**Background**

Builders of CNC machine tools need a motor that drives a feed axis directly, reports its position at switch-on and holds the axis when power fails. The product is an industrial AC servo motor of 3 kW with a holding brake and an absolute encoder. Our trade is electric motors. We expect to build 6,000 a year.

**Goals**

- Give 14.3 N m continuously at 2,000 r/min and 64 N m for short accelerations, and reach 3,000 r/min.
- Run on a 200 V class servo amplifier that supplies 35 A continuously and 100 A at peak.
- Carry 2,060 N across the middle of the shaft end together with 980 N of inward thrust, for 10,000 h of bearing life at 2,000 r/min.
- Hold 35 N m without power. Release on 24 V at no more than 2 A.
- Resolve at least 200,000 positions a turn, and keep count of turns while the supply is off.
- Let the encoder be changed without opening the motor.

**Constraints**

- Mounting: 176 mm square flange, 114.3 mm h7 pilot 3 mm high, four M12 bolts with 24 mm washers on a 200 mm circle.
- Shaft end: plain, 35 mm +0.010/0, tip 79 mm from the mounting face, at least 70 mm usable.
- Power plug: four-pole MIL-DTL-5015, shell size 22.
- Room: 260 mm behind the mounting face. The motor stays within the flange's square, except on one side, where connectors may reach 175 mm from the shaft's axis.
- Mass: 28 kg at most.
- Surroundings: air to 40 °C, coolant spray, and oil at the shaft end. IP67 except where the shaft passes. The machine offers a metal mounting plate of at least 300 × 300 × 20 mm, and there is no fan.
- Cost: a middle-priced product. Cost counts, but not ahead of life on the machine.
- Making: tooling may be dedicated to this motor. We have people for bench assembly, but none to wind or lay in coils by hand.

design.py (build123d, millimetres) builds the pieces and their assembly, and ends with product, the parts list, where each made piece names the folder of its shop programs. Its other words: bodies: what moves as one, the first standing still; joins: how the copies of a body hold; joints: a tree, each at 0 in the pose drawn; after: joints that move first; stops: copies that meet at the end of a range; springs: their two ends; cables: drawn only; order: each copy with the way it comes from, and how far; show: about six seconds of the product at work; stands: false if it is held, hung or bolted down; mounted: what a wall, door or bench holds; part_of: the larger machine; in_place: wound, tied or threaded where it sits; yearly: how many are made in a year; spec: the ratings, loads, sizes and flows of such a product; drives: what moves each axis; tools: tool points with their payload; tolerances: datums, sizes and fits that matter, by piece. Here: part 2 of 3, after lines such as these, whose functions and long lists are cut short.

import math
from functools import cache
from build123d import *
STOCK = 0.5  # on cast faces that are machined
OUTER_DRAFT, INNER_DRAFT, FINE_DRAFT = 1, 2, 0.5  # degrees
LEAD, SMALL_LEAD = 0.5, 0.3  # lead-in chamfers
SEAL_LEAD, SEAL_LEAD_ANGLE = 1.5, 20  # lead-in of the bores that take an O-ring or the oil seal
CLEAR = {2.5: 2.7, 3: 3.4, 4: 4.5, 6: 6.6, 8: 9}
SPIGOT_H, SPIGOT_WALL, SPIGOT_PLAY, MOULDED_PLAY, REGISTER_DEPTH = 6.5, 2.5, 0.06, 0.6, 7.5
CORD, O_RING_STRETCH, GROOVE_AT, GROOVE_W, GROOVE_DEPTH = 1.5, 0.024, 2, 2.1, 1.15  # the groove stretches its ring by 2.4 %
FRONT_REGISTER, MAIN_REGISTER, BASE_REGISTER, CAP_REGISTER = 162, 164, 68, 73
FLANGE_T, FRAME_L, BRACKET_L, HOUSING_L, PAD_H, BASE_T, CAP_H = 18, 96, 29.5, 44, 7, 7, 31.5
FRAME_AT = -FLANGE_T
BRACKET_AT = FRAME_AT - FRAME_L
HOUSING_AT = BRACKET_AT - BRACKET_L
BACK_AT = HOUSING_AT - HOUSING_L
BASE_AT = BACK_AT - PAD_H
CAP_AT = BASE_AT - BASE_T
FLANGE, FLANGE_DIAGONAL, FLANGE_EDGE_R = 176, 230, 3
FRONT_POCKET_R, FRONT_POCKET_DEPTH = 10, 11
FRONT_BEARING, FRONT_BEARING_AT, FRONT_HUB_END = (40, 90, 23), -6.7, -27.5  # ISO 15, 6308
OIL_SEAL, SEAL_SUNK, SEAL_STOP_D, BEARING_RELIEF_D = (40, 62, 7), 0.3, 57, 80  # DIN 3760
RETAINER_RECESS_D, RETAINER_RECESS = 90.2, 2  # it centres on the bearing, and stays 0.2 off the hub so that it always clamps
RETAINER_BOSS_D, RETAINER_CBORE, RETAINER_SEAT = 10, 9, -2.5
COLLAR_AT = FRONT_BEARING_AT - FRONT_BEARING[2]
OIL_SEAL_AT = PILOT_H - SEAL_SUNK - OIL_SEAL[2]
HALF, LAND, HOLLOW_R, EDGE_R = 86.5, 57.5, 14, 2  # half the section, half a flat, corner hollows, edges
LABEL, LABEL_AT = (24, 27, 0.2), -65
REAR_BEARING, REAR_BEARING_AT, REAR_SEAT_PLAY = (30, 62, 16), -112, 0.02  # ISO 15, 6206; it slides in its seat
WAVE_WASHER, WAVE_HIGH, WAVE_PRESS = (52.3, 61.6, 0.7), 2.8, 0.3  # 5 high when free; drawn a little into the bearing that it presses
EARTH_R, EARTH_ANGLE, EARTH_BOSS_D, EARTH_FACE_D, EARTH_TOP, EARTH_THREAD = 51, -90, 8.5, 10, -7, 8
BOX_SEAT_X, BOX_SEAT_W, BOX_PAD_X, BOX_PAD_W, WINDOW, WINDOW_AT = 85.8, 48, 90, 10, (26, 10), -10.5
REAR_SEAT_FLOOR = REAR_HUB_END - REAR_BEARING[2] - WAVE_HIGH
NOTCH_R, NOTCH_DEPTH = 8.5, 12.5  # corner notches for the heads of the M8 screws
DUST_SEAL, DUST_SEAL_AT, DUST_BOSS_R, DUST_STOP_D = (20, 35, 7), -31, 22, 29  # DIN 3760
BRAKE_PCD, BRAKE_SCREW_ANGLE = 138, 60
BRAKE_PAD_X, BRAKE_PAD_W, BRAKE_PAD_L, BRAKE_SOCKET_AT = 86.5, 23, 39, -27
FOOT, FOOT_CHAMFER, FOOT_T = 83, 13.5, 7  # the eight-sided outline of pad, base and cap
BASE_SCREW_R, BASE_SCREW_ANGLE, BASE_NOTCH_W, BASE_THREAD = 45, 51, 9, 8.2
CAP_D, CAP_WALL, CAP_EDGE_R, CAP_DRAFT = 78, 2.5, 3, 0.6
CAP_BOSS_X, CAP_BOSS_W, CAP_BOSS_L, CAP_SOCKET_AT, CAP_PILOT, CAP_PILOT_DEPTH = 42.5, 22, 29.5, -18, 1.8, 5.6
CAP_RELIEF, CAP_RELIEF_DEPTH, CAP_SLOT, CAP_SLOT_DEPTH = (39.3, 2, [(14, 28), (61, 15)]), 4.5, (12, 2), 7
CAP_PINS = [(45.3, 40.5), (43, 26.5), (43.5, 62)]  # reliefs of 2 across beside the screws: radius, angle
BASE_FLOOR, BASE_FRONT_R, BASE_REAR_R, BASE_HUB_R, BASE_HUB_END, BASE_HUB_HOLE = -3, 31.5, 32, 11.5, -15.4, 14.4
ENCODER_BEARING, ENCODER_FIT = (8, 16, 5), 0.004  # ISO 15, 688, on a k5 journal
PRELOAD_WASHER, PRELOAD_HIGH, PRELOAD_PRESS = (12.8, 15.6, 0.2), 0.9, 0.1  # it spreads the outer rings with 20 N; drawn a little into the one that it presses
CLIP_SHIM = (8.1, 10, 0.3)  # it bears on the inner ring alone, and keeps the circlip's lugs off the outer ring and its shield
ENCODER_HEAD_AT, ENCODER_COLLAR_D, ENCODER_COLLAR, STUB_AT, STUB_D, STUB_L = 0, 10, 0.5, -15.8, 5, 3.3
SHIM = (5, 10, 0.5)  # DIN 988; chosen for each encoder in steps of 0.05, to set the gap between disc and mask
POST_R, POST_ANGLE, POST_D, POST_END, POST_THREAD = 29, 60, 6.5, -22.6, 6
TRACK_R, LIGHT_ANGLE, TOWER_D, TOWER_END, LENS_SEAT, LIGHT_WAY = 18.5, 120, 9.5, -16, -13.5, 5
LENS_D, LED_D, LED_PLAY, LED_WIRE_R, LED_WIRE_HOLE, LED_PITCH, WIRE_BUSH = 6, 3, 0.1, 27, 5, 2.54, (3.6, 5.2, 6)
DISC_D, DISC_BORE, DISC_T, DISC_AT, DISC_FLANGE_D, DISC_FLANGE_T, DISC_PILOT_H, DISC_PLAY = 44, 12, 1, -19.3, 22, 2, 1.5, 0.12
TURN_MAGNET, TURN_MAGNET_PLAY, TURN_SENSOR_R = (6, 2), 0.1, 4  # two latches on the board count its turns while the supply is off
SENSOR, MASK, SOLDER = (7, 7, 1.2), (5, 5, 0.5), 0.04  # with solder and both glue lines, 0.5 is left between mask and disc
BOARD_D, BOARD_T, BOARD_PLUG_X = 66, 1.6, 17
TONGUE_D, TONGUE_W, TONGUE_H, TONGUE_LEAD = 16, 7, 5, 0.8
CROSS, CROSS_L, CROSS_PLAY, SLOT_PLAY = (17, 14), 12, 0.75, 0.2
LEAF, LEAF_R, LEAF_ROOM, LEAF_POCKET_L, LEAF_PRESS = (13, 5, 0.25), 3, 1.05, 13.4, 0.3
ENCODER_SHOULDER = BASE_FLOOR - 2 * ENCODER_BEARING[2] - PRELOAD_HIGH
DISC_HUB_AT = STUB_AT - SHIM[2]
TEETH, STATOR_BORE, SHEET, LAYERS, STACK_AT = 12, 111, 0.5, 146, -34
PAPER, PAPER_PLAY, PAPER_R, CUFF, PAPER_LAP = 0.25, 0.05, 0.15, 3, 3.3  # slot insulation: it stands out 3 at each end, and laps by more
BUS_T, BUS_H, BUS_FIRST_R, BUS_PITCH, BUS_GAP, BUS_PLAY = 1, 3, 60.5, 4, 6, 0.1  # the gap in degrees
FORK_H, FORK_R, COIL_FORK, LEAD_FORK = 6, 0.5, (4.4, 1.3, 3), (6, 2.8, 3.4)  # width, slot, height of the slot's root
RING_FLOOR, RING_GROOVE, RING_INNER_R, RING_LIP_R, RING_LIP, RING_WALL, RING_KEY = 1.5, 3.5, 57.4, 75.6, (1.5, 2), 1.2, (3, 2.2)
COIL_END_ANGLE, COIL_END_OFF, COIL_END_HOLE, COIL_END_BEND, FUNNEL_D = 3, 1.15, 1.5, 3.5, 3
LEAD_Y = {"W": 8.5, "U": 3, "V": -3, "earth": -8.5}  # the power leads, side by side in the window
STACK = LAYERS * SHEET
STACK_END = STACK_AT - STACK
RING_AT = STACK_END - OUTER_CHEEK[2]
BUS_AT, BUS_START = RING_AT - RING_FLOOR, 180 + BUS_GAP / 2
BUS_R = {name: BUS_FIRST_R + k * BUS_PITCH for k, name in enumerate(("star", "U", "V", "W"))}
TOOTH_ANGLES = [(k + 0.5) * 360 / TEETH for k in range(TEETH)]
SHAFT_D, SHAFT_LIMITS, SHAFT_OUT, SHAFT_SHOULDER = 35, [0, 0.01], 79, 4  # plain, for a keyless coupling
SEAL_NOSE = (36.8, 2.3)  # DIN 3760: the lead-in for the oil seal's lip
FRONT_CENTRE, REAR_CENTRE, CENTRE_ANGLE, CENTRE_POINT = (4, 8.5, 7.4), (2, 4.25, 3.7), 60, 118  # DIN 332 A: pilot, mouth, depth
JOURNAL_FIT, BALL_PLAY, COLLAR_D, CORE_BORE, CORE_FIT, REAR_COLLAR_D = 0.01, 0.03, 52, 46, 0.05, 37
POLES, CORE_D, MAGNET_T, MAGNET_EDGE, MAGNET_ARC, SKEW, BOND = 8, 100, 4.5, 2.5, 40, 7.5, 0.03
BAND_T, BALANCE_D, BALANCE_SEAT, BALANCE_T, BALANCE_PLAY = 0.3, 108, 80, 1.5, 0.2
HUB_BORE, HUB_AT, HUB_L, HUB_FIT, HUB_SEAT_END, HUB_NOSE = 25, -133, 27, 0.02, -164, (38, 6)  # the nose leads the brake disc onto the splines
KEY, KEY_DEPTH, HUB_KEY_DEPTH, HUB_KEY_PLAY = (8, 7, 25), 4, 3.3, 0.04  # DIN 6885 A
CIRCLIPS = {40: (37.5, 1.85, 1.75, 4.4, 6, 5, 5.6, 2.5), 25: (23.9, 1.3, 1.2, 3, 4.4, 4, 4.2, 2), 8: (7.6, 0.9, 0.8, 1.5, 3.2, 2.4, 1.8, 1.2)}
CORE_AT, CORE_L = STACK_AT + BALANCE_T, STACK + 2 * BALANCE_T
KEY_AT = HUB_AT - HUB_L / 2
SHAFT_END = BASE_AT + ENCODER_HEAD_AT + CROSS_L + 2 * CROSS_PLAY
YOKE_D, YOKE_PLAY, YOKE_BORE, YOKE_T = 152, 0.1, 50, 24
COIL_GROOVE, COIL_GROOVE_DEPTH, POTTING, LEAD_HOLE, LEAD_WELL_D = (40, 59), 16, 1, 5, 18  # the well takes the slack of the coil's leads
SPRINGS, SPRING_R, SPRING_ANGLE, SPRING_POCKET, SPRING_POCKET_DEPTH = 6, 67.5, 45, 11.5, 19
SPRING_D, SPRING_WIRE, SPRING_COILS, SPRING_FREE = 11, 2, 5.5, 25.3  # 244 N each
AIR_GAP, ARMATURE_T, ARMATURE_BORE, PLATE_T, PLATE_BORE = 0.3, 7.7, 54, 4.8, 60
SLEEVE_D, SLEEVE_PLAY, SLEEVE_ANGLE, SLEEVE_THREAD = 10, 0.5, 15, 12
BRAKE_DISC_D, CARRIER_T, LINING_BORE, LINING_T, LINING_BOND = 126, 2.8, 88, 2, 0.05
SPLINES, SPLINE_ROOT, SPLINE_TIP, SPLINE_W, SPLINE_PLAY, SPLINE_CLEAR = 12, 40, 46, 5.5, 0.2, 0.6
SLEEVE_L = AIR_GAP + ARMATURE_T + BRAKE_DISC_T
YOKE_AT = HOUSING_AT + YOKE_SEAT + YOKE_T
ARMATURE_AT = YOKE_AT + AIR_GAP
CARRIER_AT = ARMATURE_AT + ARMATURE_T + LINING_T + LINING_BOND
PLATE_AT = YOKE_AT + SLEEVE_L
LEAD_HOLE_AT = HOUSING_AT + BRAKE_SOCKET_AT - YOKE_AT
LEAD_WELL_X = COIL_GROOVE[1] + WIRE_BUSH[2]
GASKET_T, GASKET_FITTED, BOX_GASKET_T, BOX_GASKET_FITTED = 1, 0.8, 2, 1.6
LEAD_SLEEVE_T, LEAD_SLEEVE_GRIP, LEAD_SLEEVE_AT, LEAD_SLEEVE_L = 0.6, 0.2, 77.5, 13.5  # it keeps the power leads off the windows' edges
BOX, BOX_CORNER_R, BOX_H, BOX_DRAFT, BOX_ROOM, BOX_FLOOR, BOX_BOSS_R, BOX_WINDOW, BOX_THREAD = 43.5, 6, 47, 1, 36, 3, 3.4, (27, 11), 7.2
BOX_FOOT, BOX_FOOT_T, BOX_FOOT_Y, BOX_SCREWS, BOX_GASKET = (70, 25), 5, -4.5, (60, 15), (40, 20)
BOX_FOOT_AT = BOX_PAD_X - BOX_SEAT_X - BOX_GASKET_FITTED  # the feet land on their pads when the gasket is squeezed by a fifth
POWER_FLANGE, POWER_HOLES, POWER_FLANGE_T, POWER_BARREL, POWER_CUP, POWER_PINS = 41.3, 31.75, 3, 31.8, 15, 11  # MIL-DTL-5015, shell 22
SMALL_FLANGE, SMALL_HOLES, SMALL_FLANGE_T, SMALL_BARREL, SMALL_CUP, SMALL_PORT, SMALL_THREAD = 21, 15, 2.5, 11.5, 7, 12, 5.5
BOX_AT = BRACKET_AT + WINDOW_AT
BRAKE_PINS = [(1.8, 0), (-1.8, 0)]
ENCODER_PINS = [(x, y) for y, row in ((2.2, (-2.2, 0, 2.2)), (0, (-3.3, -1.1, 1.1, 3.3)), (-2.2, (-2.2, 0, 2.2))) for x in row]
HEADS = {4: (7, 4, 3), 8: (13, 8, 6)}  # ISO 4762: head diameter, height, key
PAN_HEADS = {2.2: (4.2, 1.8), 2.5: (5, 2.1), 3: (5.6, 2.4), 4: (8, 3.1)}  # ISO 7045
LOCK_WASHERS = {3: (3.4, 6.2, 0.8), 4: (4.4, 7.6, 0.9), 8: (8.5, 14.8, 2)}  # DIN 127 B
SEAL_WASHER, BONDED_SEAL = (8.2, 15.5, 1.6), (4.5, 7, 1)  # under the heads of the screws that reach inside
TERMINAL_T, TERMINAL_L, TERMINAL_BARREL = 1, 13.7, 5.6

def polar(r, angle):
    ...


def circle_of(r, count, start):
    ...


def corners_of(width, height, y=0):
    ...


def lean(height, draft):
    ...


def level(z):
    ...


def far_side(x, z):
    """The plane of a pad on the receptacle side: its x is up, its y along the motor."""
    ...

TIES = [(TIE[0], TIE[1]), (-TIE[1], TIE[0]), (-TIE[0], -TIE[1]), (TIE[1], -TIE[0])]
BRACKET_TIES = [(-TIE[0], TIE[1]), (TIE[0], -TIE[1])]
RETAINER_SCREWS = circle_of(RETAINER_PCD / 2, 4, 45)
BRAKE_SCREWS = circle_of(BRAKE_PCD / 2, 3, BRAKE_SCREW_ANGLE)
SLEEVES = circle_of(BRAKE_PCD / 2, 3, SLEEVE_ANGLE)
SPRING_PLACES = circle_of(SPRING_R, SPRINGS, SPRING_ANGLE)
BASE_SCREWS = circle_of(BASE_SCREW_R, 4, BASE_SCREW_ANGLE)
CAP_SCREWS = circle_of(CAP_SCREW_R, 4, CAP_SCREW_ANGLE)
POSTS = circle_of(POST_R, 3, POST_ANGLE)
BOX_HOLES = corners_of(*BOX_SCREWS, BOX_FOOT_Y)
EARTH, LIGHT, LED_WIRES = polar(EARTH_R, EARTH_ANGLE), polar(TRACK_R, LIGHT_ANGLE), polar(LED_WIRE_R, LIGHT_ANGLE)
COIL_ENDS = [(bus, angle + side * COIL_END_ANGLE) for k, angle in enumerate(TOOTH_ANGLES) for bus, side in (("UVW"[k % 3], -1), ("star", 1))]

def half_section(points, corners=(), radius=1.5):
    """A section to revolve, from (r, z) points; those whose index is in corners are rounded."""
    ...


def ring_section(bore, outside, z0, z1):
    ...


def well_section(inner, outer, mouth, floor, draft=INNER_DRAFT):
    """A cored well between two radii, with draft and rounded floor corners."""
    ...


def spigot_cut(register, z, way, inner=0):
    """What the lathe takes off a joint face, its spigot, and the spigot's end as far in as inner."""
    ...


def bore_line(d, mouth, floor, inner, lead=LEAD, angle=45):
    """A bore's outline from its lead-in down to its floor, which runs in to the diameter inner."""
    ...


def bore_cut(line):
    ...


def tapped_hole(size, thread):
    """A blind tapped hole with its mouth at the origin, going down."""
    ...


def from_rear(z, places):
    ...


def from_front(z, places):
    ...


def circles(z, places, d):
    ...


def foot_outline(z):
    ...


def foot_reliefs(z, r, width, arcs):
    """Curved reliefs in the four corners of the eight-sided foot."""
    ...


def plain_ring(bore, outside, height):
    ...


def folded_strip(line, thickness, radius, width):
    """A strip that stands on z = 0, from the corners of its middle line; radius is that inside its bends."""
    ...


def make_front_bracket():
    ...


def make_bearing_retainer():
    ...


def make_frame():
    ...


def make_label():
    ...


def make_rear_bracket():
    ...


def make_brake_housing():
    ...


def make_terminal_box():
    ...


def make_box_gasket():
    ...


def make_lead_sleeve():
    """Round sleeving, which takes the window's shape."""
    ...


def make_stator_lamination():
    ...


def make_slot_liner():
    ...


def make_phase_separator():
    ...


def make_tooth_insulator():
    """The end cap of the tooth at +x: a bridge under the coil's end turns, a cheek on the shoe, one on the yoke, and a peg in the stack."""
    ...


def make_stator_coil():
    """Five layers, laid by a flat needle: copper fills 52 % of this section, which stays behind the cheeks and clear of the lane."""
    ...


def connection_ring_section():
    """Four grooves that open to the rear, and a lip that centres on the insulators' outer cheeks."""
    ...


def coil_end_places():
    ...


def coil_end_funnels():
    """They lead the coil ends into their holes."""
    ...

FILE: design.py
def make_connection_ring():
    with BuildPart() as ring:
        revolve(half_section(connection_ring_section()), Axis.Z)
        with BuildSketch(), PolarLocations(RING_LIP_R + RING_LIP[0] / 2, 3, 2 * 360 / TEETH):  # keys between the cheeks
            Rectangle(*RING_KEY, align=(Align.MAX, Align.CENTER))
        extrude(amount=RING_LIP[1], taper=INNER_DRAFT)
        with BuildSketch(level(-RING_FLOOR)):  # stops for the ends of the bus rings
            for side in (1, -1):
                with Locations(Rot(0, 0, 180 + side * BUS_GAP / 2) * Pos(BUS_R["star"] - BUS_T, -side * (RING_WALL / 2 + BUS_PLAY))):
                    Rectangle(BUS_R["W"] - BUS_R["star"] + 2 * BUS_T, RING_WALL, align=(Align.MIN, Align.CENTER))
        extrude(amount=-RING_GROOVE, taper=OUTER_DRAFT)
        with BuildSketch(), Locations(*coil_end_places()):  # each coil end passes beside its bus ring
            Circle(COIL_END_HOLE / 2)
            Rectangle(COIL_END_OFF, COIL_END_HOLE, align=(Align.MIN, Align.CENTER))
        extrude(amount=-RING_FLOOR - RING_GROOVE, mode=Mode.SUBTRACT)
        add(coil_end_funnels(), mode=Mode.SUBTRACT)
    return ring.part


def bus_forks(name):
    """A bus ring's forks, by their angle from its start: one for each coil end, and a wider one for the phase's lead."""
    forks = [(angle, COIL_FORK) for bus, angle in COIL_ENDS if bus == name]
    forks += [(math.degrees(math.asin(LEAD_Y[name] / BUS_R[name])), LEAD_FORK)] if name in LEAD_Y else []
    return sorted(((angle - BUS_START) % 360, fork) for angle, fork in forks)


def bus_ring(name):
    """A strip on edge. Its forks stand 2.5 out of the connection ring, where the fusing tongs close them on the wires."""
    r = BUS_R[name]
    with BuildPart() as forks:
        for angle, (width, slot, root) in bus_forks(name):
            with BuildSketch(Plane(origin=(*polar(r, angle), 0), x_dir=(*polar(1, angle - 90), 0), z_dir=(*polar(1, angle), 0))) as fork:
                Rectangle(width, FORK_H, align=(Align.CENTER, Align.MIN))
                with Locations((0, root)):
                    Rectangle(slot, FORK_H, align=(Align.CENTER, Align.MIN), mode=Mode.SUBTRACT)
                fillet(fork.vertices().filter_by(lambda v: v.Y > 0), FORK_R)
            extrude(amount=BUS_T, both=True)
        revolve(ring_section(2 * r - BUS_T, 2 * r + BUS_T, 0, -FORK_H), Axis.Z, mode=Mode.INTERSECT)
    with BuildPart() as bus:
        revolve(ring_section(2 * r - BUS_T, 2 * r + BUS_T, 0, -BUS_H), Axis.Z, 360 - BUS_GAP)
        add(forks.part)
    return bus.part


def make_star_ring():
    return bus_ring("star")


def make_phase_ring_u():
    return bus_ring("U")


def make_phase_ring_v():
    return bus_ring("V")


def make_phase_ring_w():
    return bus_ring("W")


# ---- Shaft and rotor; the shaft's origin is level with the mounting face
FRONT_JOURNAL, REAR_JOURNAL = FRONT_BEARING[0] + JOURNAL_FIT, REAR_BEARING[0] + JOURNAL_FIT
CORE_SEAT, HUB_SEAT = CORE_BORE + CORE_FIT, HUB_BORE + HUB_FIT
SHAFT_FRONT = [(SHAFT_D / 2 - 1, SHAFT_OUT), (SHAFT_D / 2, SHAFT_OUT - 1), (SHAFT_D / 2, SHAFT_SHOULDER), (SEAL_NOSE[0] / 2, SHAFT_SHOULDER), (FRONT_JOURNAL / 2, SHAFT_SHOULDER - SEAL_NOSE[1]),
               (FRONT_JOURNAL / 2, COLLAR_AT), (COLLAR_D / 2, COLLAR_AT)]
SHAFT_REAR = [(TONGUE_D / 2, SHAFT_END - TONGUE_H), (TONGUE_D / 2, SHAFT_END), (DUST_SEAL[0] / 2 - 1, SHAFT_END), (DUST_SEAL[0] / 2, SHAFT_END + 2.5), (DUST_SEAL[0] / 2, HUB_SEAT_END),
              (HUB_SEAT / 2 - LEAD, HUB_SEAT_END), (HUB_SEAT / 2, HUB_SEAT_END + LEAD), (HUB_SEAT / 2, HUB_AT), (REAR_JOURNAL / 2 - LEAD, HUB_AT), (REAR_JOURNAL / 2, HUB_AT + 1),
              (REAR_JOURNAL / 2, REAR_BEARING_AT), (REAR_COLLAR_D / 2, REAR_BEARING_AT), (REAR_COLLAR_D / 2, CORE_AT - CORE_L), (CORE_SEAT / 2 - LEAD, CORE_AT - CORE_L),
              (CORE_SEAT / 2, CORE_AT - CORE_L + 1), (CORE_SEAT / 2, CORE_AT), (COLLAR_D / 2, CORE_AT)]


def circlip_groove(shaft, z, way):
    groove, width = CIRCLIPS[shaft][:2]
    return ring_section(groove, shaft + 1, z, z + way * width)


def tongue_flats(root, way):
    """What the mill takes off both sides of a tongue, with the chamfers that lead it into its slot."""
    half, tip = TONGUE_W / 2, root + way * TONGUE_H
    with BuildPart() as flats:
        with BuildSketch(Plane.YZ):
            Polygon((half, root), (TONGUE_D, root), (TONGUE_D, tip), (half - TONGUE_LEAD, tip), (half, tip - way * TONGUE_LEAD), align=None)
            mirror(about=Plane.YZ)
        extrude(amount=TONGUE_D, both=True)
    return flats.part


def centre_hole(size, z, way):
    pilot, mouth, depth = size[0] / 2, size[1] / 2, size[2]
    line = [(0, 0), (mouth, 0), (pilot, lean(mouth - pilot, 90 - CENTRE_ANGLE / 2)), (pilot, depth), (0, depth + lean(pilot, 90 - CENTRE_POINT / 2))]
    return half_section([(r, z + way * h) for r, h in line])


def make_shaft():
    with BuildPart() as shaft:
        revolve(half_section([(0, SHAFT_OUT), *SHAFT_FRONT, *reversed(SHAFT_REAR), (0, SHAFT_END - TONGUE_H)]), Axis.Z)
        revolve(circlip_groove(FRONT_BEARING[0], FRONT_BEARING_AT, 1), Axis.Z, mode=Mode.SUBTRACT)
        revolve(circlip_groove(HUB_BORE, HUB_AT - HUB_L, -1), Axis.Z, mode=Mode.SUBTRACT)
        with BuildSketch(Plane.XZ.offset(KEY_DEPTH - HUB_BORE / 2)), Locations((0, KEY_AT)):
            SlotOverall(KEY[2], KEY[0], rotation=90)
        extrude(amount=-KEY[1], mode=Mode.SUBTRACT)
        add(tongue_flats(SHAFT_END, -1), mode=Mode.SUBTRACT)
        revolve(centre_hole(FRONT_CENTRE, SHAFT_OUT, -1), Axis.Z, mode=Mode.SUBTRACT)
        revolve(centre_hole(REAR_CENTRE, SHAFT_END - TONGUE_H, 1), Axis.Z, mode=Mode.SUBTRACT)
    return shaft.part


def make_rotor_core():
    bore, step, rim = CORE_BORE / 2, BALANCE_SEAT / 2, CORE_D / 2
    end = [(bore, 1), (bore + 1, 0), (step, 0), (step, BALANCE_T), (rim, BALANCE_T)]
    with BuildPart() as core:
        revolve(half_section([*[(r, -z) for r, z in end], *[(r, z - CORE_L) for r, z in reversed(end)]]), Axis.Z)
    return core.part


def make_magnet():
    """A loaf: seated on the core, thick at the crown and thin at the edges."""
    seat = CORE_D / 2 + BOND
    with BuildPart() as magnet:
        with BuildSketch():
            with BuildLine():
                under = CenterArc((0, 0), seat, -MAGNET_ARC / 2, MAGNET_ARC)
                crown = ThreePointArc(polar(seat + MAGNET_EDGE, -MAGNET_ARC / 2), (CORE_D / 2 + MAGNET_T, 0), polar(seat + MAGNET_EDGE, MAGNET_ARC / 2))
                Line(under @ 0, crown @ 0)
                Line(under @ 1, crown @ 1)
            make_face()
        extrude(amount=STACK / 2, dir=(0, 0, 1))
    return magnet.part


def make_magnet_band():
    return plain_ring(CORE_D + 2 * MAGNET_T, CORE_D + 2 * (MAGNET_T + BAND_T), STACK)


def make_balance_ring():
    return plain_ring(BALANCE_SEAT + BALANCE_PLAY, BALANCE_D, BALANCE_T)


# ---- Brake
def make_brake_yoke():
    """Its origin is on the pole face."""
    bore, rim = YOKE_BORE / 2, YOKE_D / 2
    with BuildPart() as yoke:
        revolve(half_section([(bore, 0), (rim - LEAD, 0), (rim, -LEAD), (rim, 1 - YOKE_T), (rim - 1, -YOKE_T), (bore + 1, -YOKE_T), (bore, 1 - YOKE_T)]), Axis.Z)
        revolve(ring_section(2 * COIL_GROOVE[0], 2 * COIL_GROOVE[1], 0, -COIL_GROOVE_DEPTH), Axis.Z, mode=Mode.SUBTRACT)
        extrude(circles(0, SPRING_PLACES, SPRING_POCKET), -SPRING_POCKET_DEPTH, mode=Mode.SUBTRACT)
        with from_front(0, SLEEVES):
            add(tapped_hole(6, SLEEVE_THREAD), mode=Mode.SUBTRACT)
        with Locations(*BRAKE_SCREWS):
            Hole(8 / 2)  # M8
        with Locations(far_side(rim, LEAD_HOLE_AT)):
            CounterBoreHole(LEAD_HOLE / 2, LEAD_WELL_D / 2, rim - LEAD_WELL_X, rim - COIL_GROOVE[1] + POTTING)
    return yoke.part


def make_brake_coil():
    """600 turns of 0.5 self-bonding wire, taped; it stands on the floor of the yoke's groove."""
    return plain_ring(2 * (COIL_GROOVE[0] + POTTING), 2 * (COIL_GROOVE[1] - POTTING), COIL_GROOVE_DEPTH - 2 * POTTING)


def make_coil_potting():
    with BuildPart() as potting:
        add(plain_ring(2 * COIL_GROOVE[0], 2 * COIL_GROOVE[1], COIL_GROOVE_DEPTH - POTTING / 2))
        add(make_brake_coil(), mode=Mode.SUBTRACT)
        with Locations(far_side(COIL_GROOVE[1], COIL_GROOVE_DEPTH + LEAD_HOLE_AT)):
            Hole(LEAD_HOLE / 2, 2 * POTTING)
    return potting.part


def make_brake_spring():
    return plain_ring(SPRING_D - 2 * SPRING_WIRE, SPRING_D, SPRING_POCKET_DEPTH + AIR_GAP)


def make_armature():
    with BuildPart() as armature:
        add(plain_ring(ARMATURE_BORE, YOKE_D, ARMATURE_T))
        with BuildSketch(), PolarLocations(BRAKE_PCD / 2 + SLEEVE_D / 2, 3, SLEEVE_ANGLE):  # it slides on the sleeves
            SlotCenterToCenter(SLEEVE_D, SLEEVE_D + SLEEVE_PLAY)
        extrude(amount=ARMATURE_T, mode=Mode.SUBTRACT)
    return armature.part


def make_fixed_plate():
    with BuildPart() as plate:
        add(plain_ring(PLATE_BORE, YOKE_D + 2, PLATE_T))
        with Locations(*SLEEVES):
            Hole(CLEAR[6] / 2)
    return plate.part


def make_spacer_sleeve():
    return plain_ring(CLEAR[6] - 0.2, SLEEVE_D, SLEEVE_L)


def spline_outline(play=0, clear=0):
    """Twelve straight-sided splines, one of them over the keyway."""
    half, points = (SPLINE_W + play) / 2, []
    root, tip = (SPLINE_ROOT + clear) / 2, (SPLINE_TIP + clear) / 2
    for k in range(SPLINES):
        points += [polar(r, 90 + k * 360 / SPLINES + math.degrees(math.asin(side * half / r))) for r, side in ((root, -1), (tip, -1), (tip, 1), (root, 1))]
    return points


def spline_sketch(play=0, clear=0):
    with BuildSketch() as spline:
        Polygon(*spline_outline(play, clear), align=None)
        fillet(spline.vertices(), LEAD)
    return spline.sketch


def make_disc_carrier():
    with BuildPart() as carrier:
        with BuildSketch():
            Circle(BRAKE_DISC_D / 2)
            add(spline_sketch(SPLINE_PLAY, SPLINE_CLEAR), mode=Mode.SUBTRACT)
        extrude(amount=CARRIER_T)
    return carrier.part


def make_brake_lining():
    return plain_ring(LINING_BORE, BRAKE_DISC_D, LINING_T)


def brake_hub_bore(d=HUB_BORE):
    with BuildSketch() as bore:
        Circle(d / 2)
        Rectangle(KEY[0] + HUB_KEY_PLAY, HUB_BORE / 2 + HUB_KEY_DEPTH, align=(Align.CENTER, Align.MIN))
    return bore.sketch


def hub_nose_cut():
    nose, tip = HUB_NOSE[0] / 2, SPLINE_TIP / 2 + LEAD
    return half_section([(nose, 0), (tip, 0), (tip, HUB_NOSE[1])])


def make_brake_hub():
    with BuildPart() as hub:
        extrude(spline_sketch(), HUB_L)
        revolve(hub_nose_cut(), Axis.Z, mode=Mode.SUBTRACT)
        extrude(brake_hub_bore(), HUB_L, mode=Mode.SUBTRACT)
    return hub.part

# ---- Encoder; base and shaft have their origin on the joint with the brake housing
BASE_BORE = [*bore_line(ENCODER_BEARING[1] + BOND, BASE_FLOOR, ENCODER_SHOULDER, BASE_HUB_HOLE), (BASE_HUB_HOLE / 2, BASE_HUB_END)]
ENCODER_JOURNAL, STUB, STUB_END = ENCODER_BEARING[0] + ENCODER_FIT, STUB_D - BOND, STUB_AT - STUB_L
ENCODER_SHAFT = [(STUB / 2 - SMALL_LEAD, STUB_END), (STUB / 2, STUB_END + SMALL_LEAD), (STUB / 2, STUB_AT), (ENCODER_JOURNAL / 2 - SMALL_LEAD, STUB_AT), (ENCODER_JOURNAL / 2, STUB_AT + SMALL_LEAD),
                 (ENCODER_JOURNAL / 2, BASE_FLOOR), (ENCODER_COLLAR_D / 2, BASE_FLOOR), (ENCODER_COLLAR_D / 2, BASE_FLOOR + ENCODER_COLLAR), (TONGUE_D / 2, BASE_FLOOR + ENCODER_COLLAR),
                 (TONGUE_D / 2, ENCODER_HEAD_AT + TONGUE_H)]
ENCODER_GROOVE_AT = ENCODER_SHOULDER - CLIP_SHIM[2] - CIRCLIPS[ENCODER_BEARING[0]][2]  # the preload keeps the circlip on this flank of its groove
DISC_HUB_END = DISC_AT - DISC_PILOT_H
DISC_HUB = [((DISC_BORE - DISC_PLAY) / 2 - SMALL_LEAD, DISC_HUB_END), ((DISC_BORE - DISC_PLAY) / 2, DISC_HUB_END + SMALL_LEAD), ((DISC_BORE - DISC_PLAY) / 2, DISC_AT), (DISC_FLANGE_D / 2, DISC_AT),
            (DISC_FLANGE_D / 2, DISC_AT + DISC_FLANGE_T), (SHIM[1] / 2, DISC_AT + DISC_FLANGE_T), (SHIM[1] / 2, DISC_HUB_AT)]


@cache
def encoder_base_casting():
    back = -BASE_T - STOCK
    with BuildPart() as casting:
        extrude(foot_outline(STOCK), back - STOCK, taper=1.5 * OUTER_DRAFT)
        extrude(circles(STOCK, [(0, 0)], BASE_REGISTER + 3 * STOCK), SPIGOT_H, taper=INNER_DRAFT)
        extrude(circles(back, [(0, 0)], CAP_REGISTER + 3 * STOCK), -SPIGOT_H, taper=INNER_DRAFT)
        revolve(well_section(0, BASE_FRONT_R, SPIGOT_H + STOCK, BASE_FLOOR, 3), Axis.Z, mode=Mode.SUBTRACT)
        revolve(well_section(BASE_HUB_R, BASE_REAR_R, back - SPIGOT_H, -BASE_T, 3), Axis.Z, mode=Mode.SUBTRACT)
        extrude(circles(back - SPIGOT_H, [(0, 0)], 2 * BASE_HUB_R), BASE_HUB_END - back + SPIGOT_H, taper=3)
        extrude(circles(1 - BASE_T, POSTS, POST_D + 1), POST_END - STOCK + BASE_T - 1, taper=INNER_DRAFT)
        extrude(circles(1 - BASE_T, [LIGHT], TOWER_D + 1), TOWER_END + BASE_T - 1, taper=3)
        revolve(well_section(0, ENCODER_BEARING[1] / 2 - STOCK, BASE_FLOOR, ENCODER_SHOULDER + 2 * STOCK, 3), Axis.Z, mode=Mode.SUBTRACT)
    return casting.part


def make_encoder_base():
    with BuildPart() as base:
        add(encoder_base_casting())
        revolve(spigot_cut(BASE_REGISTER, 0, 1), Axis.Z, mode=Mode.SUBTRACT)
        revolve(spigot_cut(CAP_REGISTER, -BASE_T, -1, POST_R + POST_D / 2 + STOCK), Axis.Z, mode=Mode.SUBTRACT)
        revolve(bore_cut(BASE_BORE), Axis.Z, mode=Mode.SUBTRACT)
        split(bisect_by=level(POST_END))
        with Locations(*BASE_SCREWS):
            Hole(CLEAR[4] / 2)
        with Locations(*CAP_SCREWS):
            Hole(3 / 2)  # M3
        with from_rear(POST_END, POSTS):
            add(tapped_hole(2.5, POST_THREAD), mode=Mode.SUBTRACT)
        with from_rear(TOWER_END, [LIGHT]):  # lens seat, light way and the diode's hole
            CounterBoreHole((LED_D + LED_PLAY) / 2, (LENS_D + LED_PLAY) / 2, LENS_SEAT - TOWER_END)
            Hole(LIGHT_WAY / 2, -BASE_T - TOWER_END)
        with Locations(LED_WIRES):
            Hole(LED_WIRE_HOLE / 2)
    return base.part


def make_encoder_shaft():
    with BuildPart() as shaft:
        revolve(half_section([(0, STUB_END), *ENCODER_SHAFT, (0, ENCODER_SHAFT[-1][1])]), Axis.Z)
        revolve(circlip_groove(ENCODER_BEARING[0], ENCODER_GROOVE_AT, 1), Axis.Z, mode=Mode.SUBTRACT)
        add(tongue_flats(ENCODER_HEAD_AT, 1), mode=Mode.SUBTRACT)
    return shaft.part


def make_disc_hub():
    with BuildPart() as hub:
        revolve(half_section([(0, DISC_HUB_END), *DISC_HUB, (0, DISC_HUB_AT)]), Axis.Z)
        with from_rear(DISC_HUB_END, [(0, 0)]):
            CounterBoreHole(STUB_D / 2, (TURN_MAGNET[0] + TURN_MAGNET_PLAY) / 2, DISC_PILOT_H)
    return hub.part


CROSS_FLOOR, CROSS_REAR = CROSS_L / 2 - TONGUE_H, Rot(0, 0, 90) * Rot(180, 0, 0)


def make_coupling_cross(stock=0):
    """The floating piece of the coupling: two slotted blocks, square to each other, that share a web."""
    bearing, free, top = stock - TONGUE_W / 2, TONGUE_W / 2 + SLOT_PLAY, CROSS_L / 2
    with BuildPart() as block:
        with BuildSketch():
            RectangleRounded(*CROSS, 1)
        extrude(amount=top, taper=OUTER_DRAFT)
        with BuildSketch(Plane.YZ):
            Polygon((bearing - LEAD - stock, top), (bearing, top - LEAD - stock), (bearing, CROSS_FLOOR), (free, CROSS_FLOOR), (free + lean(TONGUE_H, OUTER_DRAFT), top - LEAD), (free + LEAD, top), align=None)
        extrude(amount=CROSS[0], both=True, mode=Mode.SUBTRACT)
        with BuildSketch(level(CROSS_FLOOR)):  # pocket for the leaf
            Rectangle(LEAF_POCKET_L, TONGUE_W / 2 + LEAF_ROOM, align=(Align.CENTER, Align.MIN))
        extrude(amount=TONGUE_H, taper=-FINE_DRAFT, mode=Mode.SUBTRACT)
    with BuildPart() as cross:
        add([block.part, CROSS_REAR * block.part])
    return cross.part


def leaf_line():
    """A shallow V: its ends on the pocket's floor, its crown on the tongue."""
    end = TONGUE_W / 2 + LEAF_ROOM - LEAF[2] / 2
    return [(-LEAF[0] / 2, end), (0, TONGUE_W / 2 + LEAF[2] / 2 - LEAF_PRESS), (LEAF[0] / 2, end)]


def make_coupling_leaf():
    return folded_strip(leaf_line(), LEAF[2], LEAF_R, LEAF[1])


def make_encoder_board():
    with BuildPart() as board:
        with BuildSketch():
            Circle(BOARD_D / 2)
            with Locations(*POSTS):
                Circle(CLEAR[2.5] / 2, mode=Mode.SUBTRACT)
        extrude(amount=BOARD_T)
    return board.part


@cache
def encoder_cap_shell():
    """The cap before the receptacle's holes; its origin is on its joint with the base."""
    outer, inner, depth = CAP_D / 2 + lean(CAP_H / 2, CAP_DRAFT), CAP_REGISTER / 2 + lean(GROOVE_AT, CAP_DRAFT), CAP_H - CAP_WALL
    with BuildPart() as cap:
        revolve(half_section([(0, 0), (outer, 0), (outer - lean(CAP_H, CAP_DRAFT), -CAP_H), (0, -CAP_H)], (2,), CAP_EDGE_R), Axis.Z)
        extrude(foot_outline(0), -FOOT_T, taper=OUTER_DRAFT)
        with BuildSketch(far_side(CAP_BOSS_X, 0)) as boss:
            Trapezoid(CAP_BOSS_W + 1, CAP_BOSS_L, 90 - OUTER_DRAFT, rotation=180, align=(Align.CENTER, Align.MIN))
            fillet(boss.vertices().group_by(Axis.Y)[0], EDGE_R)
        extrude(amount=-CAP_BOSS_W / 2)
        revolve(half_section([(0, 0), (inner + lean(SEAL_LEAD, SEAL_LEAD_ANGLE), 0), (inner, -SEAL_LEAD), (inner - lean(depth, CAP_DRAFT), -depth), (0, -depth)], (3,), 1), Axis.Z, mode=Mode.SUBTRACT)
        with BuildSketch(level(0)):  # notches over the base's screws
            with Locations(*[Location((*p, 0), 45 + 90 * k) for k, p in enumerate(BASE_SCREWS)]), Locations((BASE_NOTCH_W / 2, 0)):
                SlotCenterToCenter(BASE_NOTCH_W, BASE_NOTCH_W)
        extrude(amount=-FOOT_T, taper=-OUTER_DRAFT, mode=Mode.SUBTRACT)
        with Locations(*CAP_SCREWS):
            Hole(CLEAR[3] / 2)
        extrude(foot_reliefs(0, *CAP_RELIEF), -CAP_RELIEF_DEPTH, taper=OUTER_DRAFT, mode=Mode.SUBTRACT)
        extrude(circles(0, [p for r, angle in CAP_PINS for p in circle_of(r, 4, angle)], CAP_RELIEF[1]), -CAP_RELIEF_DEPTH, taper=OUTER_DRAFT, mode=Mode.SUBTRACT)
        with BuildSketch(), Locations((CAP_RELIEF[0], 0)):  # relief in the boss
            SlotOverall(*CAP_SLOT, rotation=90)
        extrude(amount=-CAP_SLOT_DEPTH, taper=OUTER_DRAFT, mode=Mode.SUBTRACT)
    return cap.part


def make_encoder_cap():
    with BuildPart() as cap:
        add(encoder_cap_shell())
        with Locations(far_side(CAP_BOSS_X, CAP_SOCKET_AT)):
            Hole(SMALL_PORT / 2, SMALL_PORT)
            with Locations(*corners_of(SMALL_HOLES, SMALL_HOLES)):
                Hole(CAP_PILOT / 2, CAP_PILOT_DEPTH)
    return cap.part


# ---- Bought parts
def make_code_disc():
    return plain_ring(DISC_BORE, DISC_D, DISC_T)


def make_turn_magnet():
    with BuildPart() as magnet:
        Cylinder(TURN_MAGNET[0] / 2, TURN_MAGNET[1], align=(Align.CENTER, Align.CENTER, Align.MIN))
    return magnet.part


def tile(size):
    with BuildPart() as chip:
        Box(*size, align=(Align.CENTER, Align.CENTER, Align.MIN))
    return chip.part


def make_opto_sensor():
    return tile(SENSOR)


def make_slit_mask():
    return tile(MASK)


def make_lens():
    with BuildPart() as lens:
        with BuildSketch(Plane.XZ):
            with BuildLine():
                TangentArc((0, 2.46), (LENS_D / 2, 1.5), tangent=(1, 0))
                Polyline((LENS_D / 2, 1.5), (LENS_D / 2, 0), (0, 0), (0, 2.46))
            make_face()
        revolve(axis=Axis.Z)
    return lens.part


def make_encoder_led():
    with BuildPart() as led:
        revolve(half_section([(0, 0), (1.9, 0), (1.9, 1), (LED_D / 2, 1), (LED_D / 2, 5.16), (0, 5.16)], (4,), 1.4), Axis.Z)
        with GridLocations(LED_PITCH, 1, 2, 1):
            Box(0.5, 0.5, 4, align=(Align.CENTER, Align.CENTER, Align.MAX))
    return led.part


def bearing_ring(size, outer):
    bore, rim, width = size[0] / 2, size[1] / 2, size[2]
    part, land, edge, recess, raceway = bore + 0.32 * (rim - bore), rim - 0.25 * (rim - bore), width / 18, width / 25, 0.12 * (rim - bore)
    if outer:
        part += BALL_PLAY
        side = [(part, width / 4), (part, recess), (land, recess), (land, 0), (rim - edge, 0), (rim, edge)]
    else:
        side = [(part, width / 4), (part, 0), (bore + edge, 0), (bore, edge)]
    with BuildPart() as ring:
        with BuildSketch(Plane.XZ):
            with BuildLine():
                line = Polyline(*side, *[(r, width - z) for r, z in reversed(side)])
                ThreePointArc(line @ 0, (part - raceway, width / 2), line @ 1)
            make_face()
        revolve(axis=Axis.Z)
    return ring.part


def lip_seal(size, dust_lip=False):
    """DIN 3760 type A, or AS with its dust lip; its air side is on z = 0."""
    r, h, w = size[0] / 2, (size[1] - size[0]) / 2, size[2]
    case = [(0.93, 0), (1, 0.1), (1, 0.9), (0.93, 1), (0.76, 1), (0.72, 0.95), (0.72, 0.28)]
    lip = [(0.3, 0.28), (0.25, 0.42), (0.3, 0.56), (0.3, 0.76), (0.36, 0.8), (0.36, 0.88), (0.3, 0.95), (0.23, 0.95), (0, 0.72), (0.205, 0.28)]
    lip += [(0.21, 0.2), (0, 0.1), (0, 0.04), (0.22, 0)] if dust_lip else [(0.22, 0)]
    with BuildPart() as seal:
        revolve(half_section([*[(r + a * h, b * w) for a, b in case], *[(r + a * w, b * w) for a, b in lip]]), Axis.Z)
    return seal.part


def o_ring_bore(register):
    return round((register - 2 * GROOVE_DEPTH) / (1 + O_RING_STRETCH))


def o_ring(register):
    """As it sits, stretched onto its groove's floor and squeezed by the register."""
    with BuildPart() as ring:
        Torus((register - GROOVE_DEPTH) / 2, CORD / 2)
    return ring.part


def wave_washer(size, height):
    wave = (height - size[2]) / 2
    edges = [Edge.make_spline([(*polar(d / 2, a), wave + wave * math.cos(math.radians(3 * a))) for a in range(0, 360, 10)], periodic=True) for d in size[:2]]
    with BuildPart() as washer:
        extrude(Face.make_surface_from_curves(*edges), amount=size[2], dir=(0, 0, 1))
    return washer.part


def circlip(shaft):
    groove, _, thickness, width, lug, lug_width, gap, hole = CIRCLIPS[shaft]
    inner, across = groove / 2, (gap + lug_width) / 2
    down = math.sqrt((inner + lug - hole) ** 2 - across**2)
    with BuildPart() as ring:
        with BuildSketch():
            with Locations((0, 0.2 * width)):
                Circle(inner + 0.8 * width)
            with Locations((-across, -0.6 * inner), (across, -0.6 * inner)):
                Rectangle(lug_width, inner + lug, align=(Align.CENTER, Align.MAX))
            Circle(inner + lug, mode=Mode.INTERSECT)
            Circle(inner, mode=Mode.SUBTRACT)
            Rectangle(gap, inner + 2 * lug, align=(Align.CENTER, Align.MAX), mode=Mode.SUBTRACT)
            with Locations((-across, -down), (across, -down)):
                Circle(hole / 2, mode=Mode.SUBTRACT)
        extrude(amount=thickness)
    return ring.part


def make_hub_key():
    with BuildPart() as key:
        with BuildSketch():
            SlotOverall(KEY[2], KEY[0])
        extrude(amount=KEY[1])
        chamfer(key.edges().filter_by(Plane.XY), 0.3)
    return key.part


def shank(d, length):
    return [(0, -length), (0.43 * d, -length), (d / 2, 0.07 * d - length), (d / 2, 0)]


def cap_screw(d, length):
    head, height, key = HEADS[d]
    with BuildPart() as screw:
        revolve(half_section([*shank(d, length), (head / 2, 0), (head / 2, 0.9 * height), (head / 2 - 0.1 * height, height), (0, height)]), Axis.Z)
        with BuildSketch(level(height)):
            RegularPolygon(key / 2, 6, major_radius=False)
        extrude(amount=-0.55 * height, mode=Mode.SUBTRACT)
    return screw.part


def pan_screw(d, length):
    head, height = PAN_HEADS[d]
    with BuildPart() as screw:
        revolve(half_section([*shank(d, length), (head / 2, 0), (head / 2, height), (0, height)], (5,), 0.55 * height), Axis.Z)
        with BuildSketch(level(height)):
            Rectangle(0.5 * head, 0.12 * head)
            Rectangle(0.12 * head, 0.5 * head)
        extrude(amount=-0.55 * height, mode=Mode.SUBTRACT)
    return screw.part


def make_sleeve_screw():
    """ISO 7380 M6 x 30."""
    with BuildPart() as screw:
        revolve(half_section([*shank(6, 30), (5.25, 0), (5.25, 0.5), (4.75, 1.3), (3.7, 2.5), (2.4, 3.3), (0, 3.3)]), Axis.Z)
        with BuildSketch(level(3.3)):
            RegularPolygon(2, 6, major_radius=False)
        extrude(amount=-2, mode=Mode.SUBTRACT)
    return screw.part


def lock_washer(size):
    bore, outside, thickness = LOCK_WASHERS[size]
    with BuildPart() as washer:
        add(plain_ring(bore, outside, thickness))
        with Locations(Location((outside / 2, 0, thickness / 2), (30, 0, 0))):
            Box(outside / 2, 0.06 * size, 4 * thickness, mode=Mode.SUBTRACT)
    return washer.part


def make_earth_terminal():
    with BuildPart() as terminal:
        with BuildSketch():
            Circle(4.75)
            Rectangle(8.1, 4.7, align=(Align.MIN, Align.CENTER))
            Circle(2.15, mode=Mode.SUBTRACT)
        extrude(amount=TERMINAL_T)
        with BuildSketch(Plane.YZ.offset(TERMINAL_L)), Locations((0, TERMINAL_BARREL / 2)):
            Circle(TERMINAL_BARREL / 2)
            Circle(TERMINAL_BARREL / 2 - TERMINAL_T, mode=Mode.SUBTRACT)
        extrude(amount=-6.2)
    return terminal.part


def square_flange(size, holes, hole, port=0):
    with BuildSketch() as flange:
        RectangleRounded(size, size, (size - holes) / 2 - 0.5)
        with Locations(*corners_of(holes, holes)):
            Circle(hole / 2, mode=Mode.SUBTRACT)
        if port:
            Circle(port / 2, mode=Mode.SUBTRACT)
    return flange.sketch


def receptacle(flange, thickness, shell, height, barrel, cup, pins, pin):
    """A flanged receptacle with a keyed shell, pins in front and solder cups behind."""
    with BuildPart() as body:
        extrude(flange, thickness)
        extrude(circles(thickness, [(0, 0)], shell), height)
        chamfer(body.edges().sort_by(Axis.Z)[-1], LEAD)
        with BuildSketch(level(thickness + height)):
            Circle(0.42 * shell)
            with Locations((0, 0.42 * shell)):
                Rectangle(0.08 * shell, 0.08 * shell, mode=Mode.SUBTRACT)
        extrude(amount=-0.75 * height, mode=Mode.SUBTRACT)
        extrude(circles(0, [(0, 0)], barrel), -0.6 * cup)
        extrude(circles(0, pins, pin), thickness + 0.85 * height, dir=(0, 0, 1))
        extrude(circles(0, pins, 1.4 * pin), cup, dir=(0, 0, -1))
    return body.part


def make_power_receptacle():
    return receptacle(square_flange(POWER_FLANGE, POWER_HOLES, 3.2), POWER_FLANGE_T, 34.9, 20, POWER_BARREL, POWER_CUP, corners_of(POWER_PINS, POWER_PINS), 3.6)


def small_receptacle(pins, pin):
    return receptacle(square_flange(SMALL_FLANGE, SMALL_HOLES, CLEAR[2.5]), SMALL_FLANGE_T, 14, 14, SMALL_BARREL, SMALL_CUP, pins, pin)


def flange_gasket(size, holes, port):
    with BuildPart() as gasket:
        extrude(square_flange(size, holes, 3.2, port), GASKET_T)
    return gasket.part


# ---- Places
MOTOR = Location(Plane(origin=(0, 0, FLANGE / 2), x_dir=(0, 1, 0), z_dir=(1, 0, 0)))
BOX_PLACE = MOTOR * Location(far_side(BOX_SEAT_X + BOX_GASKET_FITTED, BOX_AT))
POWER_PLACE = BOX_PLACE * Pos(0, 0, BOX_H + GASKET_FITTED)
BRAKE_PLACE = MOTOR * Location(far_side(BRAKE_PAD_X + GASKET_FITTED, HOUSING_AT + BRAKE_SOCKET_AT))
SIGNAL_PLACE = MOTOR * Location(far_side(CAP_BOSS_X + GASKET_FITTED, CAP_AT + CAP_SOCKET_AT))
UNDER_GASKET = Pos(0, 0, -(GASKET_T + GASKET_FITTED) / 2)


def at(z, place=(0, 0), turn=0):
    """A place in the motor for a piece whose +z looks forward."""
    return MOTOR * Pos(*place, z) * Rot(0, 0, turn)


def back(z, place=(0, 0), turn=0):
    """The same for a piece whose +z looks rearward."""
    return at(z, place, turn) * Rot(180, 0, 0)


def groove_at(z, way):
    return at(z + way * (GROOVE_AT + GROOVE_W / 2))


if __name__ == "__main__":
    lamination, insulator, coil, magnet = make_stator_lamination(), make_tooth_insulator(), make_stator_coil(), make_magnet()
    liner, separator, leaf = make_slot_liner(), make_phase_separator(), make_coupling_leaf()
    balance_ring, lining, spring, sleeve = make_balance_ring(), make_brake_lining(), make_brake_spring(), make_spacer_sleeve()
    main_o_ring, small_gasket, seal_washer = o_ring(MAIN_REGISTER), flange_gasket(SMALL_FLANGE, SMALL_HOLES, SMALL_PORT), plain_ring(*SEAL_WASHER)
    washer_m3, washer_m4, washer_m8, washer_t = lock_washer(3), lock_washer(4), lock_washer(8), LOCK_WASHERS[8][2]
    retainer_seal, wire_bush = plain_ring(*BONDED_SEAL), plain_ring(*WIRE_BUSH)
    short_screw, bracket_screw, tie_screw = cap_screw(8, 25), cap_screw(8, 45), cap_screw(8, 80)
    retainer_screw, base_screw, box_screw, sleeve_screw = cap_screw(4, 30), cap_screw(4, 14), cap_screw(4, 12), make_sleeve_screw()
    cover_screw, power_screw, socket_screw, board_screw, tapping_screw = pan_screw(3, 14), pan_screw(3, 10), pan_screw(2.5, 8), pan_screw(2.5, 6), pan_screw(2.2, 8)
    small_inner, small_outer = bearing_ring(ENCODER_BEARING, False), bearing_ring(ENCODER_BEARING, True)
    small_bearings = [back(BASE_AT + z) for z in (BASE_FLOOR, ENCODER_SHOULDER + ENCODER_BEARING[2])]
    cross_place = at(SHAFT_END - CROSS_PLAY - CROSS_L / 2)
    tie_seat, earth_seat, board_at = BACK_AT + NOTCH_DEPTH, BRACKET_AT + EARTH_TOP, BASE_AT + POST_END
    assembly = Compound(children=[
        at(0) * make_front_bracket(),  # Front bracket-1
        at(FRAME_AT) * make_frame(),  # Frame-1
        at(BRACKET_AT) * make_rear_bracket(),  # Rear bracket-1
        at(HOUSING_AT) * make_brake_housing(),  # Brake housing-1
        at(BASE_AT) * make_encoder_base(),  # Encoder base-1
        at(CAP_AT) * make_encoder_cap(),  # Encoder cap-1
        at(LABEL_AT, (0, HALF)) * Rot(-90, 0, 0) * make_label(),  # Label-1
        groove_at(FRAME_AT, -1) * o_ring(FRONT_REGISTER),  # Front O-ring-1
        *[groove_at(z, 1) * main_o_ring for z in (BRACKET_AT, HOUSING_AT)],  # Main O-ring
        groove_at(BASE_AT, 1) * o_ring(BASE_REGISTER),  # Base O-ring-1
        groove_at(CAP_AT, -1) * o_ring(CAP_REGISTER),  # Cap O-ring-1
        *[at(-FRONT_POCKET_DEPTH, p) * washer_m8 for p in TIES],  # Lock washer M8
        *[back(HOUSING_AT, p, 170) * washer_m8 for p in BRACKET_TIES],  # Lock washer M8
        *[back(tie_seat, p, 200) * washer_m8 for p in TIES],  # Lock washer M8
        *[back(BACK_AT - SEAL_WASHER[2], p) * washer_m8 for p in BRAKE_SCREWS],  # Lock washer M8
        *[back(BACK_AT, p) * seal_washer for p in BRAKE_SCREWS],  # Seal washer
        *[at(washer_t - FRONT_POCKET_DEPTH, p) * short_screw for p in TIES],  # Front screw
        *[back(HOUSING_AT - washer_t, p) * bracket_screw for p in BRACKET_TIES],  # Bracket screw
        *[back(tie_seat - washer_t, p) * tie_screw for p in TIES],  # Housing screw
        *[back(BACK_AT - SEAL_WASHER[2] - washer_t, p) * short_screw for p in BRAKE_SCREWS],  # Yoke screw
        *[at(STACK_AT - (k + 1) * SHEET, turn=TOOTH_ANGLES[0]) * lamination for k in range(LAYERS)],  # Stator lamination
        *[at(STACK_END - CUFF, turn=a) * liner for a in TOOTH_ANGLES],  # Slot liner
        *[at(STACK_END - CUFF, turn=a) * separator for a in TOOTH_ANGLES],  # Phase separator
        *[at(STACK_AT, turn=a) * insulator for a in TOOTH_ANGLES],  # Tooth insulator
        *[back(STACK_END, turn=a) * insulator for a in TOOTH_ANGLES],  # Tooth insulator
        *[at(STACK_AT - STACK / 2, turn=a) * coil for a in TOOTH_ANGLES],  # Stator coil
        at(RING_AT) * make_connection_ring(),  # Connection ring-1
        at(BUS_AT, turn=BUS_START) * make_star_ring(),  # Star ring-1
        at(BUS_AT, turn=BUS_START) * make_phase_ring_u(),  # Phase ring U-1
        at(BUS_AT, turn=BUS_START) * make_phase_ring_v(),  # Phase ring V-1
        at(BUS_AT, turn=BUS_START) * make_phase_ring_w(),  # Phase ring W-1
        at(0) * make_shaft(),  # Shaft-1
        at(CORE_AT) * make_rotor_core(),  # Rotor core-1
        *[at(STACK_AT - (row + 1) * STACK / 2, turn=k * 360 / POLES + row * SKEW) * magnet for row in range(2) for k in range(POLES)],  # Magnet
        at(STACK_END) * make_magnet_band(),  # Magnet band-1
        *[at(z) * balance_ring for z in (STACK_AT, STACK_END - BALANCE_T)],  # Balance ring
        at(COLLAR_AT) * bearing_ring(FRONT_BEARING, False),  # Front bearing inner ring-1
        at(COLLAR_AT) * bearing_ring(FRONT_BEARING, True),  # Front bearing outer ring-1
        back(REAR_BEARING_AT) * bearing_ring(REAR_BEARING, False),  # Rear bearing inner ring-1
        back(REAR_BEARING_AT) * bearing_ring(REAR_BEARING, True),  # Rear bearing outer ring-1
        at(FRONT_BEARING_AT) * circlip(FRONT_BEARING[0]),  # Bearing circlip-1
        back(COLLAR_AT + RETAINER_RECESS) * make_bearing_retainer(),  # Bearing retainer-1
        *[at(RETAINER_SEAT, p) * retainer_seal for p in RETAINER_SCREWS],  # Bonded seal
        *[at(RETAINER_SEAT + BONDED_SEAL[2], p) * retainer_screw for p in RETAINER_SCREWS],  # Retainer screw
        at(BRACKET_AT + REAR_SEAT_FLOOR) * wave_washer(WAVE_WASHER, WAVE_HIGH + WAVE_PRESS),  # Wave washer-1
        at(OIL_SEAL_AT) * lip_seal(OIL_SEAL, dust_lip=True),  # Oil seal-1
        at(HOUSING_AT + DUST_SEAL_AT - DUST_SEAL[2]) * lip_seal(DUST_SEAL),  # Dust seal-1
        at(KEY_AT, (0, HUB_BORE / 2 - KEY_DEPTH)) * Rot(-90, 0, 90) * make_hub_key(),  # Hub key-1
        at(HUB_AT - HUB_L) * make_brake_hub(),  # Brake hub-1
        back(HUB_AT - HUB_L) * circlip(HUB_BORE),  # Hub circlip-1
        at(YOKE_AT) * make_brake_yoke(),  # Brake yoke-1
        at(YOKE_AT - COIL_GROOVE_DEPTH) * make_brake_coil(),  # Brake coil-1
        at(YOKE_AT - COIL_GROOVE_DEPTH) * make_coil_potting(),  # Coil potting-1
        *[at(YOKE_AT - SPRING_POCKET_DEPTH, p) * spring for p in SPRING_PLACES],  # Brake spring
        at(ARMATURE_AT) * make_armature(),  # Armature-1
        at(CARRIER_AT) * make_disc_carrier(),  # Disc carrier-1
        *[at(z) * lining for z in (ARMATURE_AT + ARMATURE_T, PLATE_AT - LINING_T)],  # Brake lining

        *[at(YOKE_AT, p) * sleeve for p in SLEEVES],  # Spacer sleeve
        at(PLATE_AT) * make_fixed_plate(),  # Fixed plate-1
        *[at(PLATE_AT + PLATE_T, p) * sleeve_screw for p in SLEEVES],  # Sleeve screw
        cross_place * make_coupling_cross(),  # Coupling cross-1
        *[cross_place * side * Pos(0, 0, CROSS_FLOOR) * leaf for side in (Location(), CROSS_REAR)],  # Coupling leaf
        at(BASE_AT, turn=90) * make_encoder_shaft(),  # Encoder shaft-1
        *[place * small_inner for place in small_bearings],  # Encoder bearing inner ring
        *[place * small_outer for place in small_bearings],  # Encoder bearing outer ring
        at(BASE_AT + ENCODER_SHOULDER + ENCODER_BEARING[2]) * wave_washer(PRELOAD_WASHER, PRELOAD_HIGH + PRELOAD_PRESS),  # Preload washer-1
        back(BASE_AT + ENCODER_SHOULDER) * plain_ring(*CLIP_SHIM),  # Circlip shim-1
        at(BASE_AT + ENCODER_GROOVE_AT) * circlip(ENCODER_BEARING[0]),  # Encoder circlip-1
        at(BASE_AT + DISC_HUB_AT) * plain_ring(*SHIM),  # Disc shim-1
        at(BASE_AT) * make_disc_hub(),  # Disc hub-1
        back(BASE_AT + DISC_AT) * make_turn_magnet(),  # Turn magnet-1
        back(BASE_AT + DISC_AT - BOND) * make_code_disc(),  # Code disc-1
        back(BASE_AT + BASE_FLOOR + 1, LIGHT, LIGHT_ANGLE + 90) * make_encoder_led(),  # Encoder LED-1
        back(BASE_AT + BASE_FLOOR + 1, LED_WIRES) * wire_bush,  # Wire bush-1
        MOTOR * Location(far_side(COIL_GROOVE[1], YOKE_AT + LEAD_HOLE_AT)) * wire_bush,  # Wire bush-2
        back(BASE_AT + LENS_SEAT, LIGHT) * make_lens(),  # Lens-1
        back(board_at) * make_encoder_board(),  # Encoder board-1
        at(board_at + SOLDER, LIGHT, LIGHT_ANGLE) * make_opto_sensor(),  # Opto sensor-1
        at(board_at + SOLDER + SENSOR[2] + BOND, LIGHT, LIGHT_ANGLE) * make_slit_mask(),  # Slit mask-1
        *[back(board_at - BOARD_T, p) * board_screw for p in POSTS],  # Board screw
        *[back(CAP_AT - LOCK_WASHERS[4][2], p) * base_screw for p in BASE_SCREWS],  # Base screw
        *[back(CAP_AT - FOOT_T, p) * washer_m3 for p in CAP_SCREWS],  # Lock washer M3
        *[back(CAP_AT - FOOT_T - LOCK_WASHERS[3][2], p) * cover_screw for p in CAP_SCREWS],  # Cap screw
        at(earth_seat, EARTH, EARTH_ANGLE + 90) * make_earth_terminal(),  # Earth terminal-1
        at(earth_seat + TERMINAL_T, EARTH) * washer_m4,  # Lock washer M4-1
        at(earth_seat + TERMINAL_T + LOCK_WASHERS[4][2], EARTH) * pan_screw(4, 8),  # Earth screw-1
        MOTOR * Location(far_side(LEAD_SLEEVE_AT, BOX_AT)) * make_lead_sleeve(),  # Lead sleeve-1
        BOX_PLACE * Pos(0, 0, -(BOX_GASKET_T + BOX_GASKET_FITTED) / 2) * make_box_gasket(),  # Box gasket-1
        BOX_PLACE * make_terminal_box(),  # Terminal box-1
        *[BOX_PLACE * Pos(*p, BOX_FOOT_AT + BOX_FOOT_T) * washer_m4 for p in BOX_HOLES],  # Lock washer M4
        *[back(CAP_AT, p) * washer_m4 for p in BASE_SCREWS],  # Lock washer M4
        *[BOX_PLACE * Pos(*p, BOX_FOOT_AT + BOX_FOOT_T + LOCK_WASHERS[4][2]) * box_screw for p in BOX_HOLES],  # Box screw
        POWER_PLACE * UNDER_GASKET * flange_gasket(POWER_FLANGE, POWER_HOLES, POWER_BARREL + 1),  # Power gasket-1
        POWER_PLACE * make_power_receptacle(),  # Power receptacle-1
        *[POWER_PLACE * Pos(*p, POWER_FLANGE_T) * power_screw for p in corners_of(POWER_HOLES, POWER_HOLES)],  # Power receptacle screw
        *[place * UNDER_GASKET * small_gasket for place in (BRAKE_PLACE, SIGNAL_PLACE)],  # Small gasket
        BRAKE_PLACE * small_receptacle(BRAKE_PINS, 1.6),  # Brake receptacle-1
        SIGNAL_PLACE * small_receptacle(ENCODER_PINS, 1),  # Encoder receptacle-1
        *[BRAKE_PLACE * Pos(*p, SMALL_FLANGE_T) * socket_screw for p in corners_of(SMALL_HOLES, SMALL_HOLES)],  # Brake receptacle screw
        *[SIGNAL_PLACE * Pos(*p, SMALL_FLANGE_T) * tapping_screw for p in corners_of(SMALL_HOLES, SMALL_HOLES)],  # Encoder receptacle screw
    ])


def copies(name, count, first=1):
    return [f"{name}-{k}" for k in range(first, first + count)]


def spot(x, y, z):
    """A point of the motor in the product's frame."""
    return [round(v, 3) for v in (z, x, y + FLANGE / 2)]


def lead(d, colour, *points):
    """A wire inside the motor, through points that each carry their direction."""
    return {"d": d, "finish": colour, "through": [["stator", spot(*p), [round(v, 3) for v in (way[2], way[0], way[1])]] for p, way in points]}


def made(folder, material, finish, **more):
    return {"folder": folder, "material": material, "finish": finish, **more}


def unit(name, material, finish, grams, **more):
    return {"bought": name, "material": material, "finish": finish, "grams": grams, **more}


def screw(name):
    return {"bought": name, "finish": "zinc steel"}


def fit(d, z, size):
    """The limits of a round face on the axis, at this height of its piece."""
    return {"at": [0, round(d / 2, 3), round(z, 3)], "size": size}


def put(names, way, travel):
    return {"put": [names] if isinstance(names, str) else names, "from": way, "travel": travel}


def radial(angle):
    return [0, *[round(v, 4) for v in polar(1, angle)]]


FRONT, REAR, FAR, UP = [1, 0, 0], [-1, 0, 0], [0, 1, 0], [0, 0, 1]
OUT, FORWARD, REARWARD = (1, 0, 0), (0, 0, 1), (0, 0, -1)
BLACK, MOULDED = "#1e1d1f paint", "#2f3032 plastic"
LAMINATIONS, INSULATORS, COILS = copies("Stator lamination", LAYERS), copies("Tooth insulator", 2 * TEETH), copies("Stator coil", TEETH)
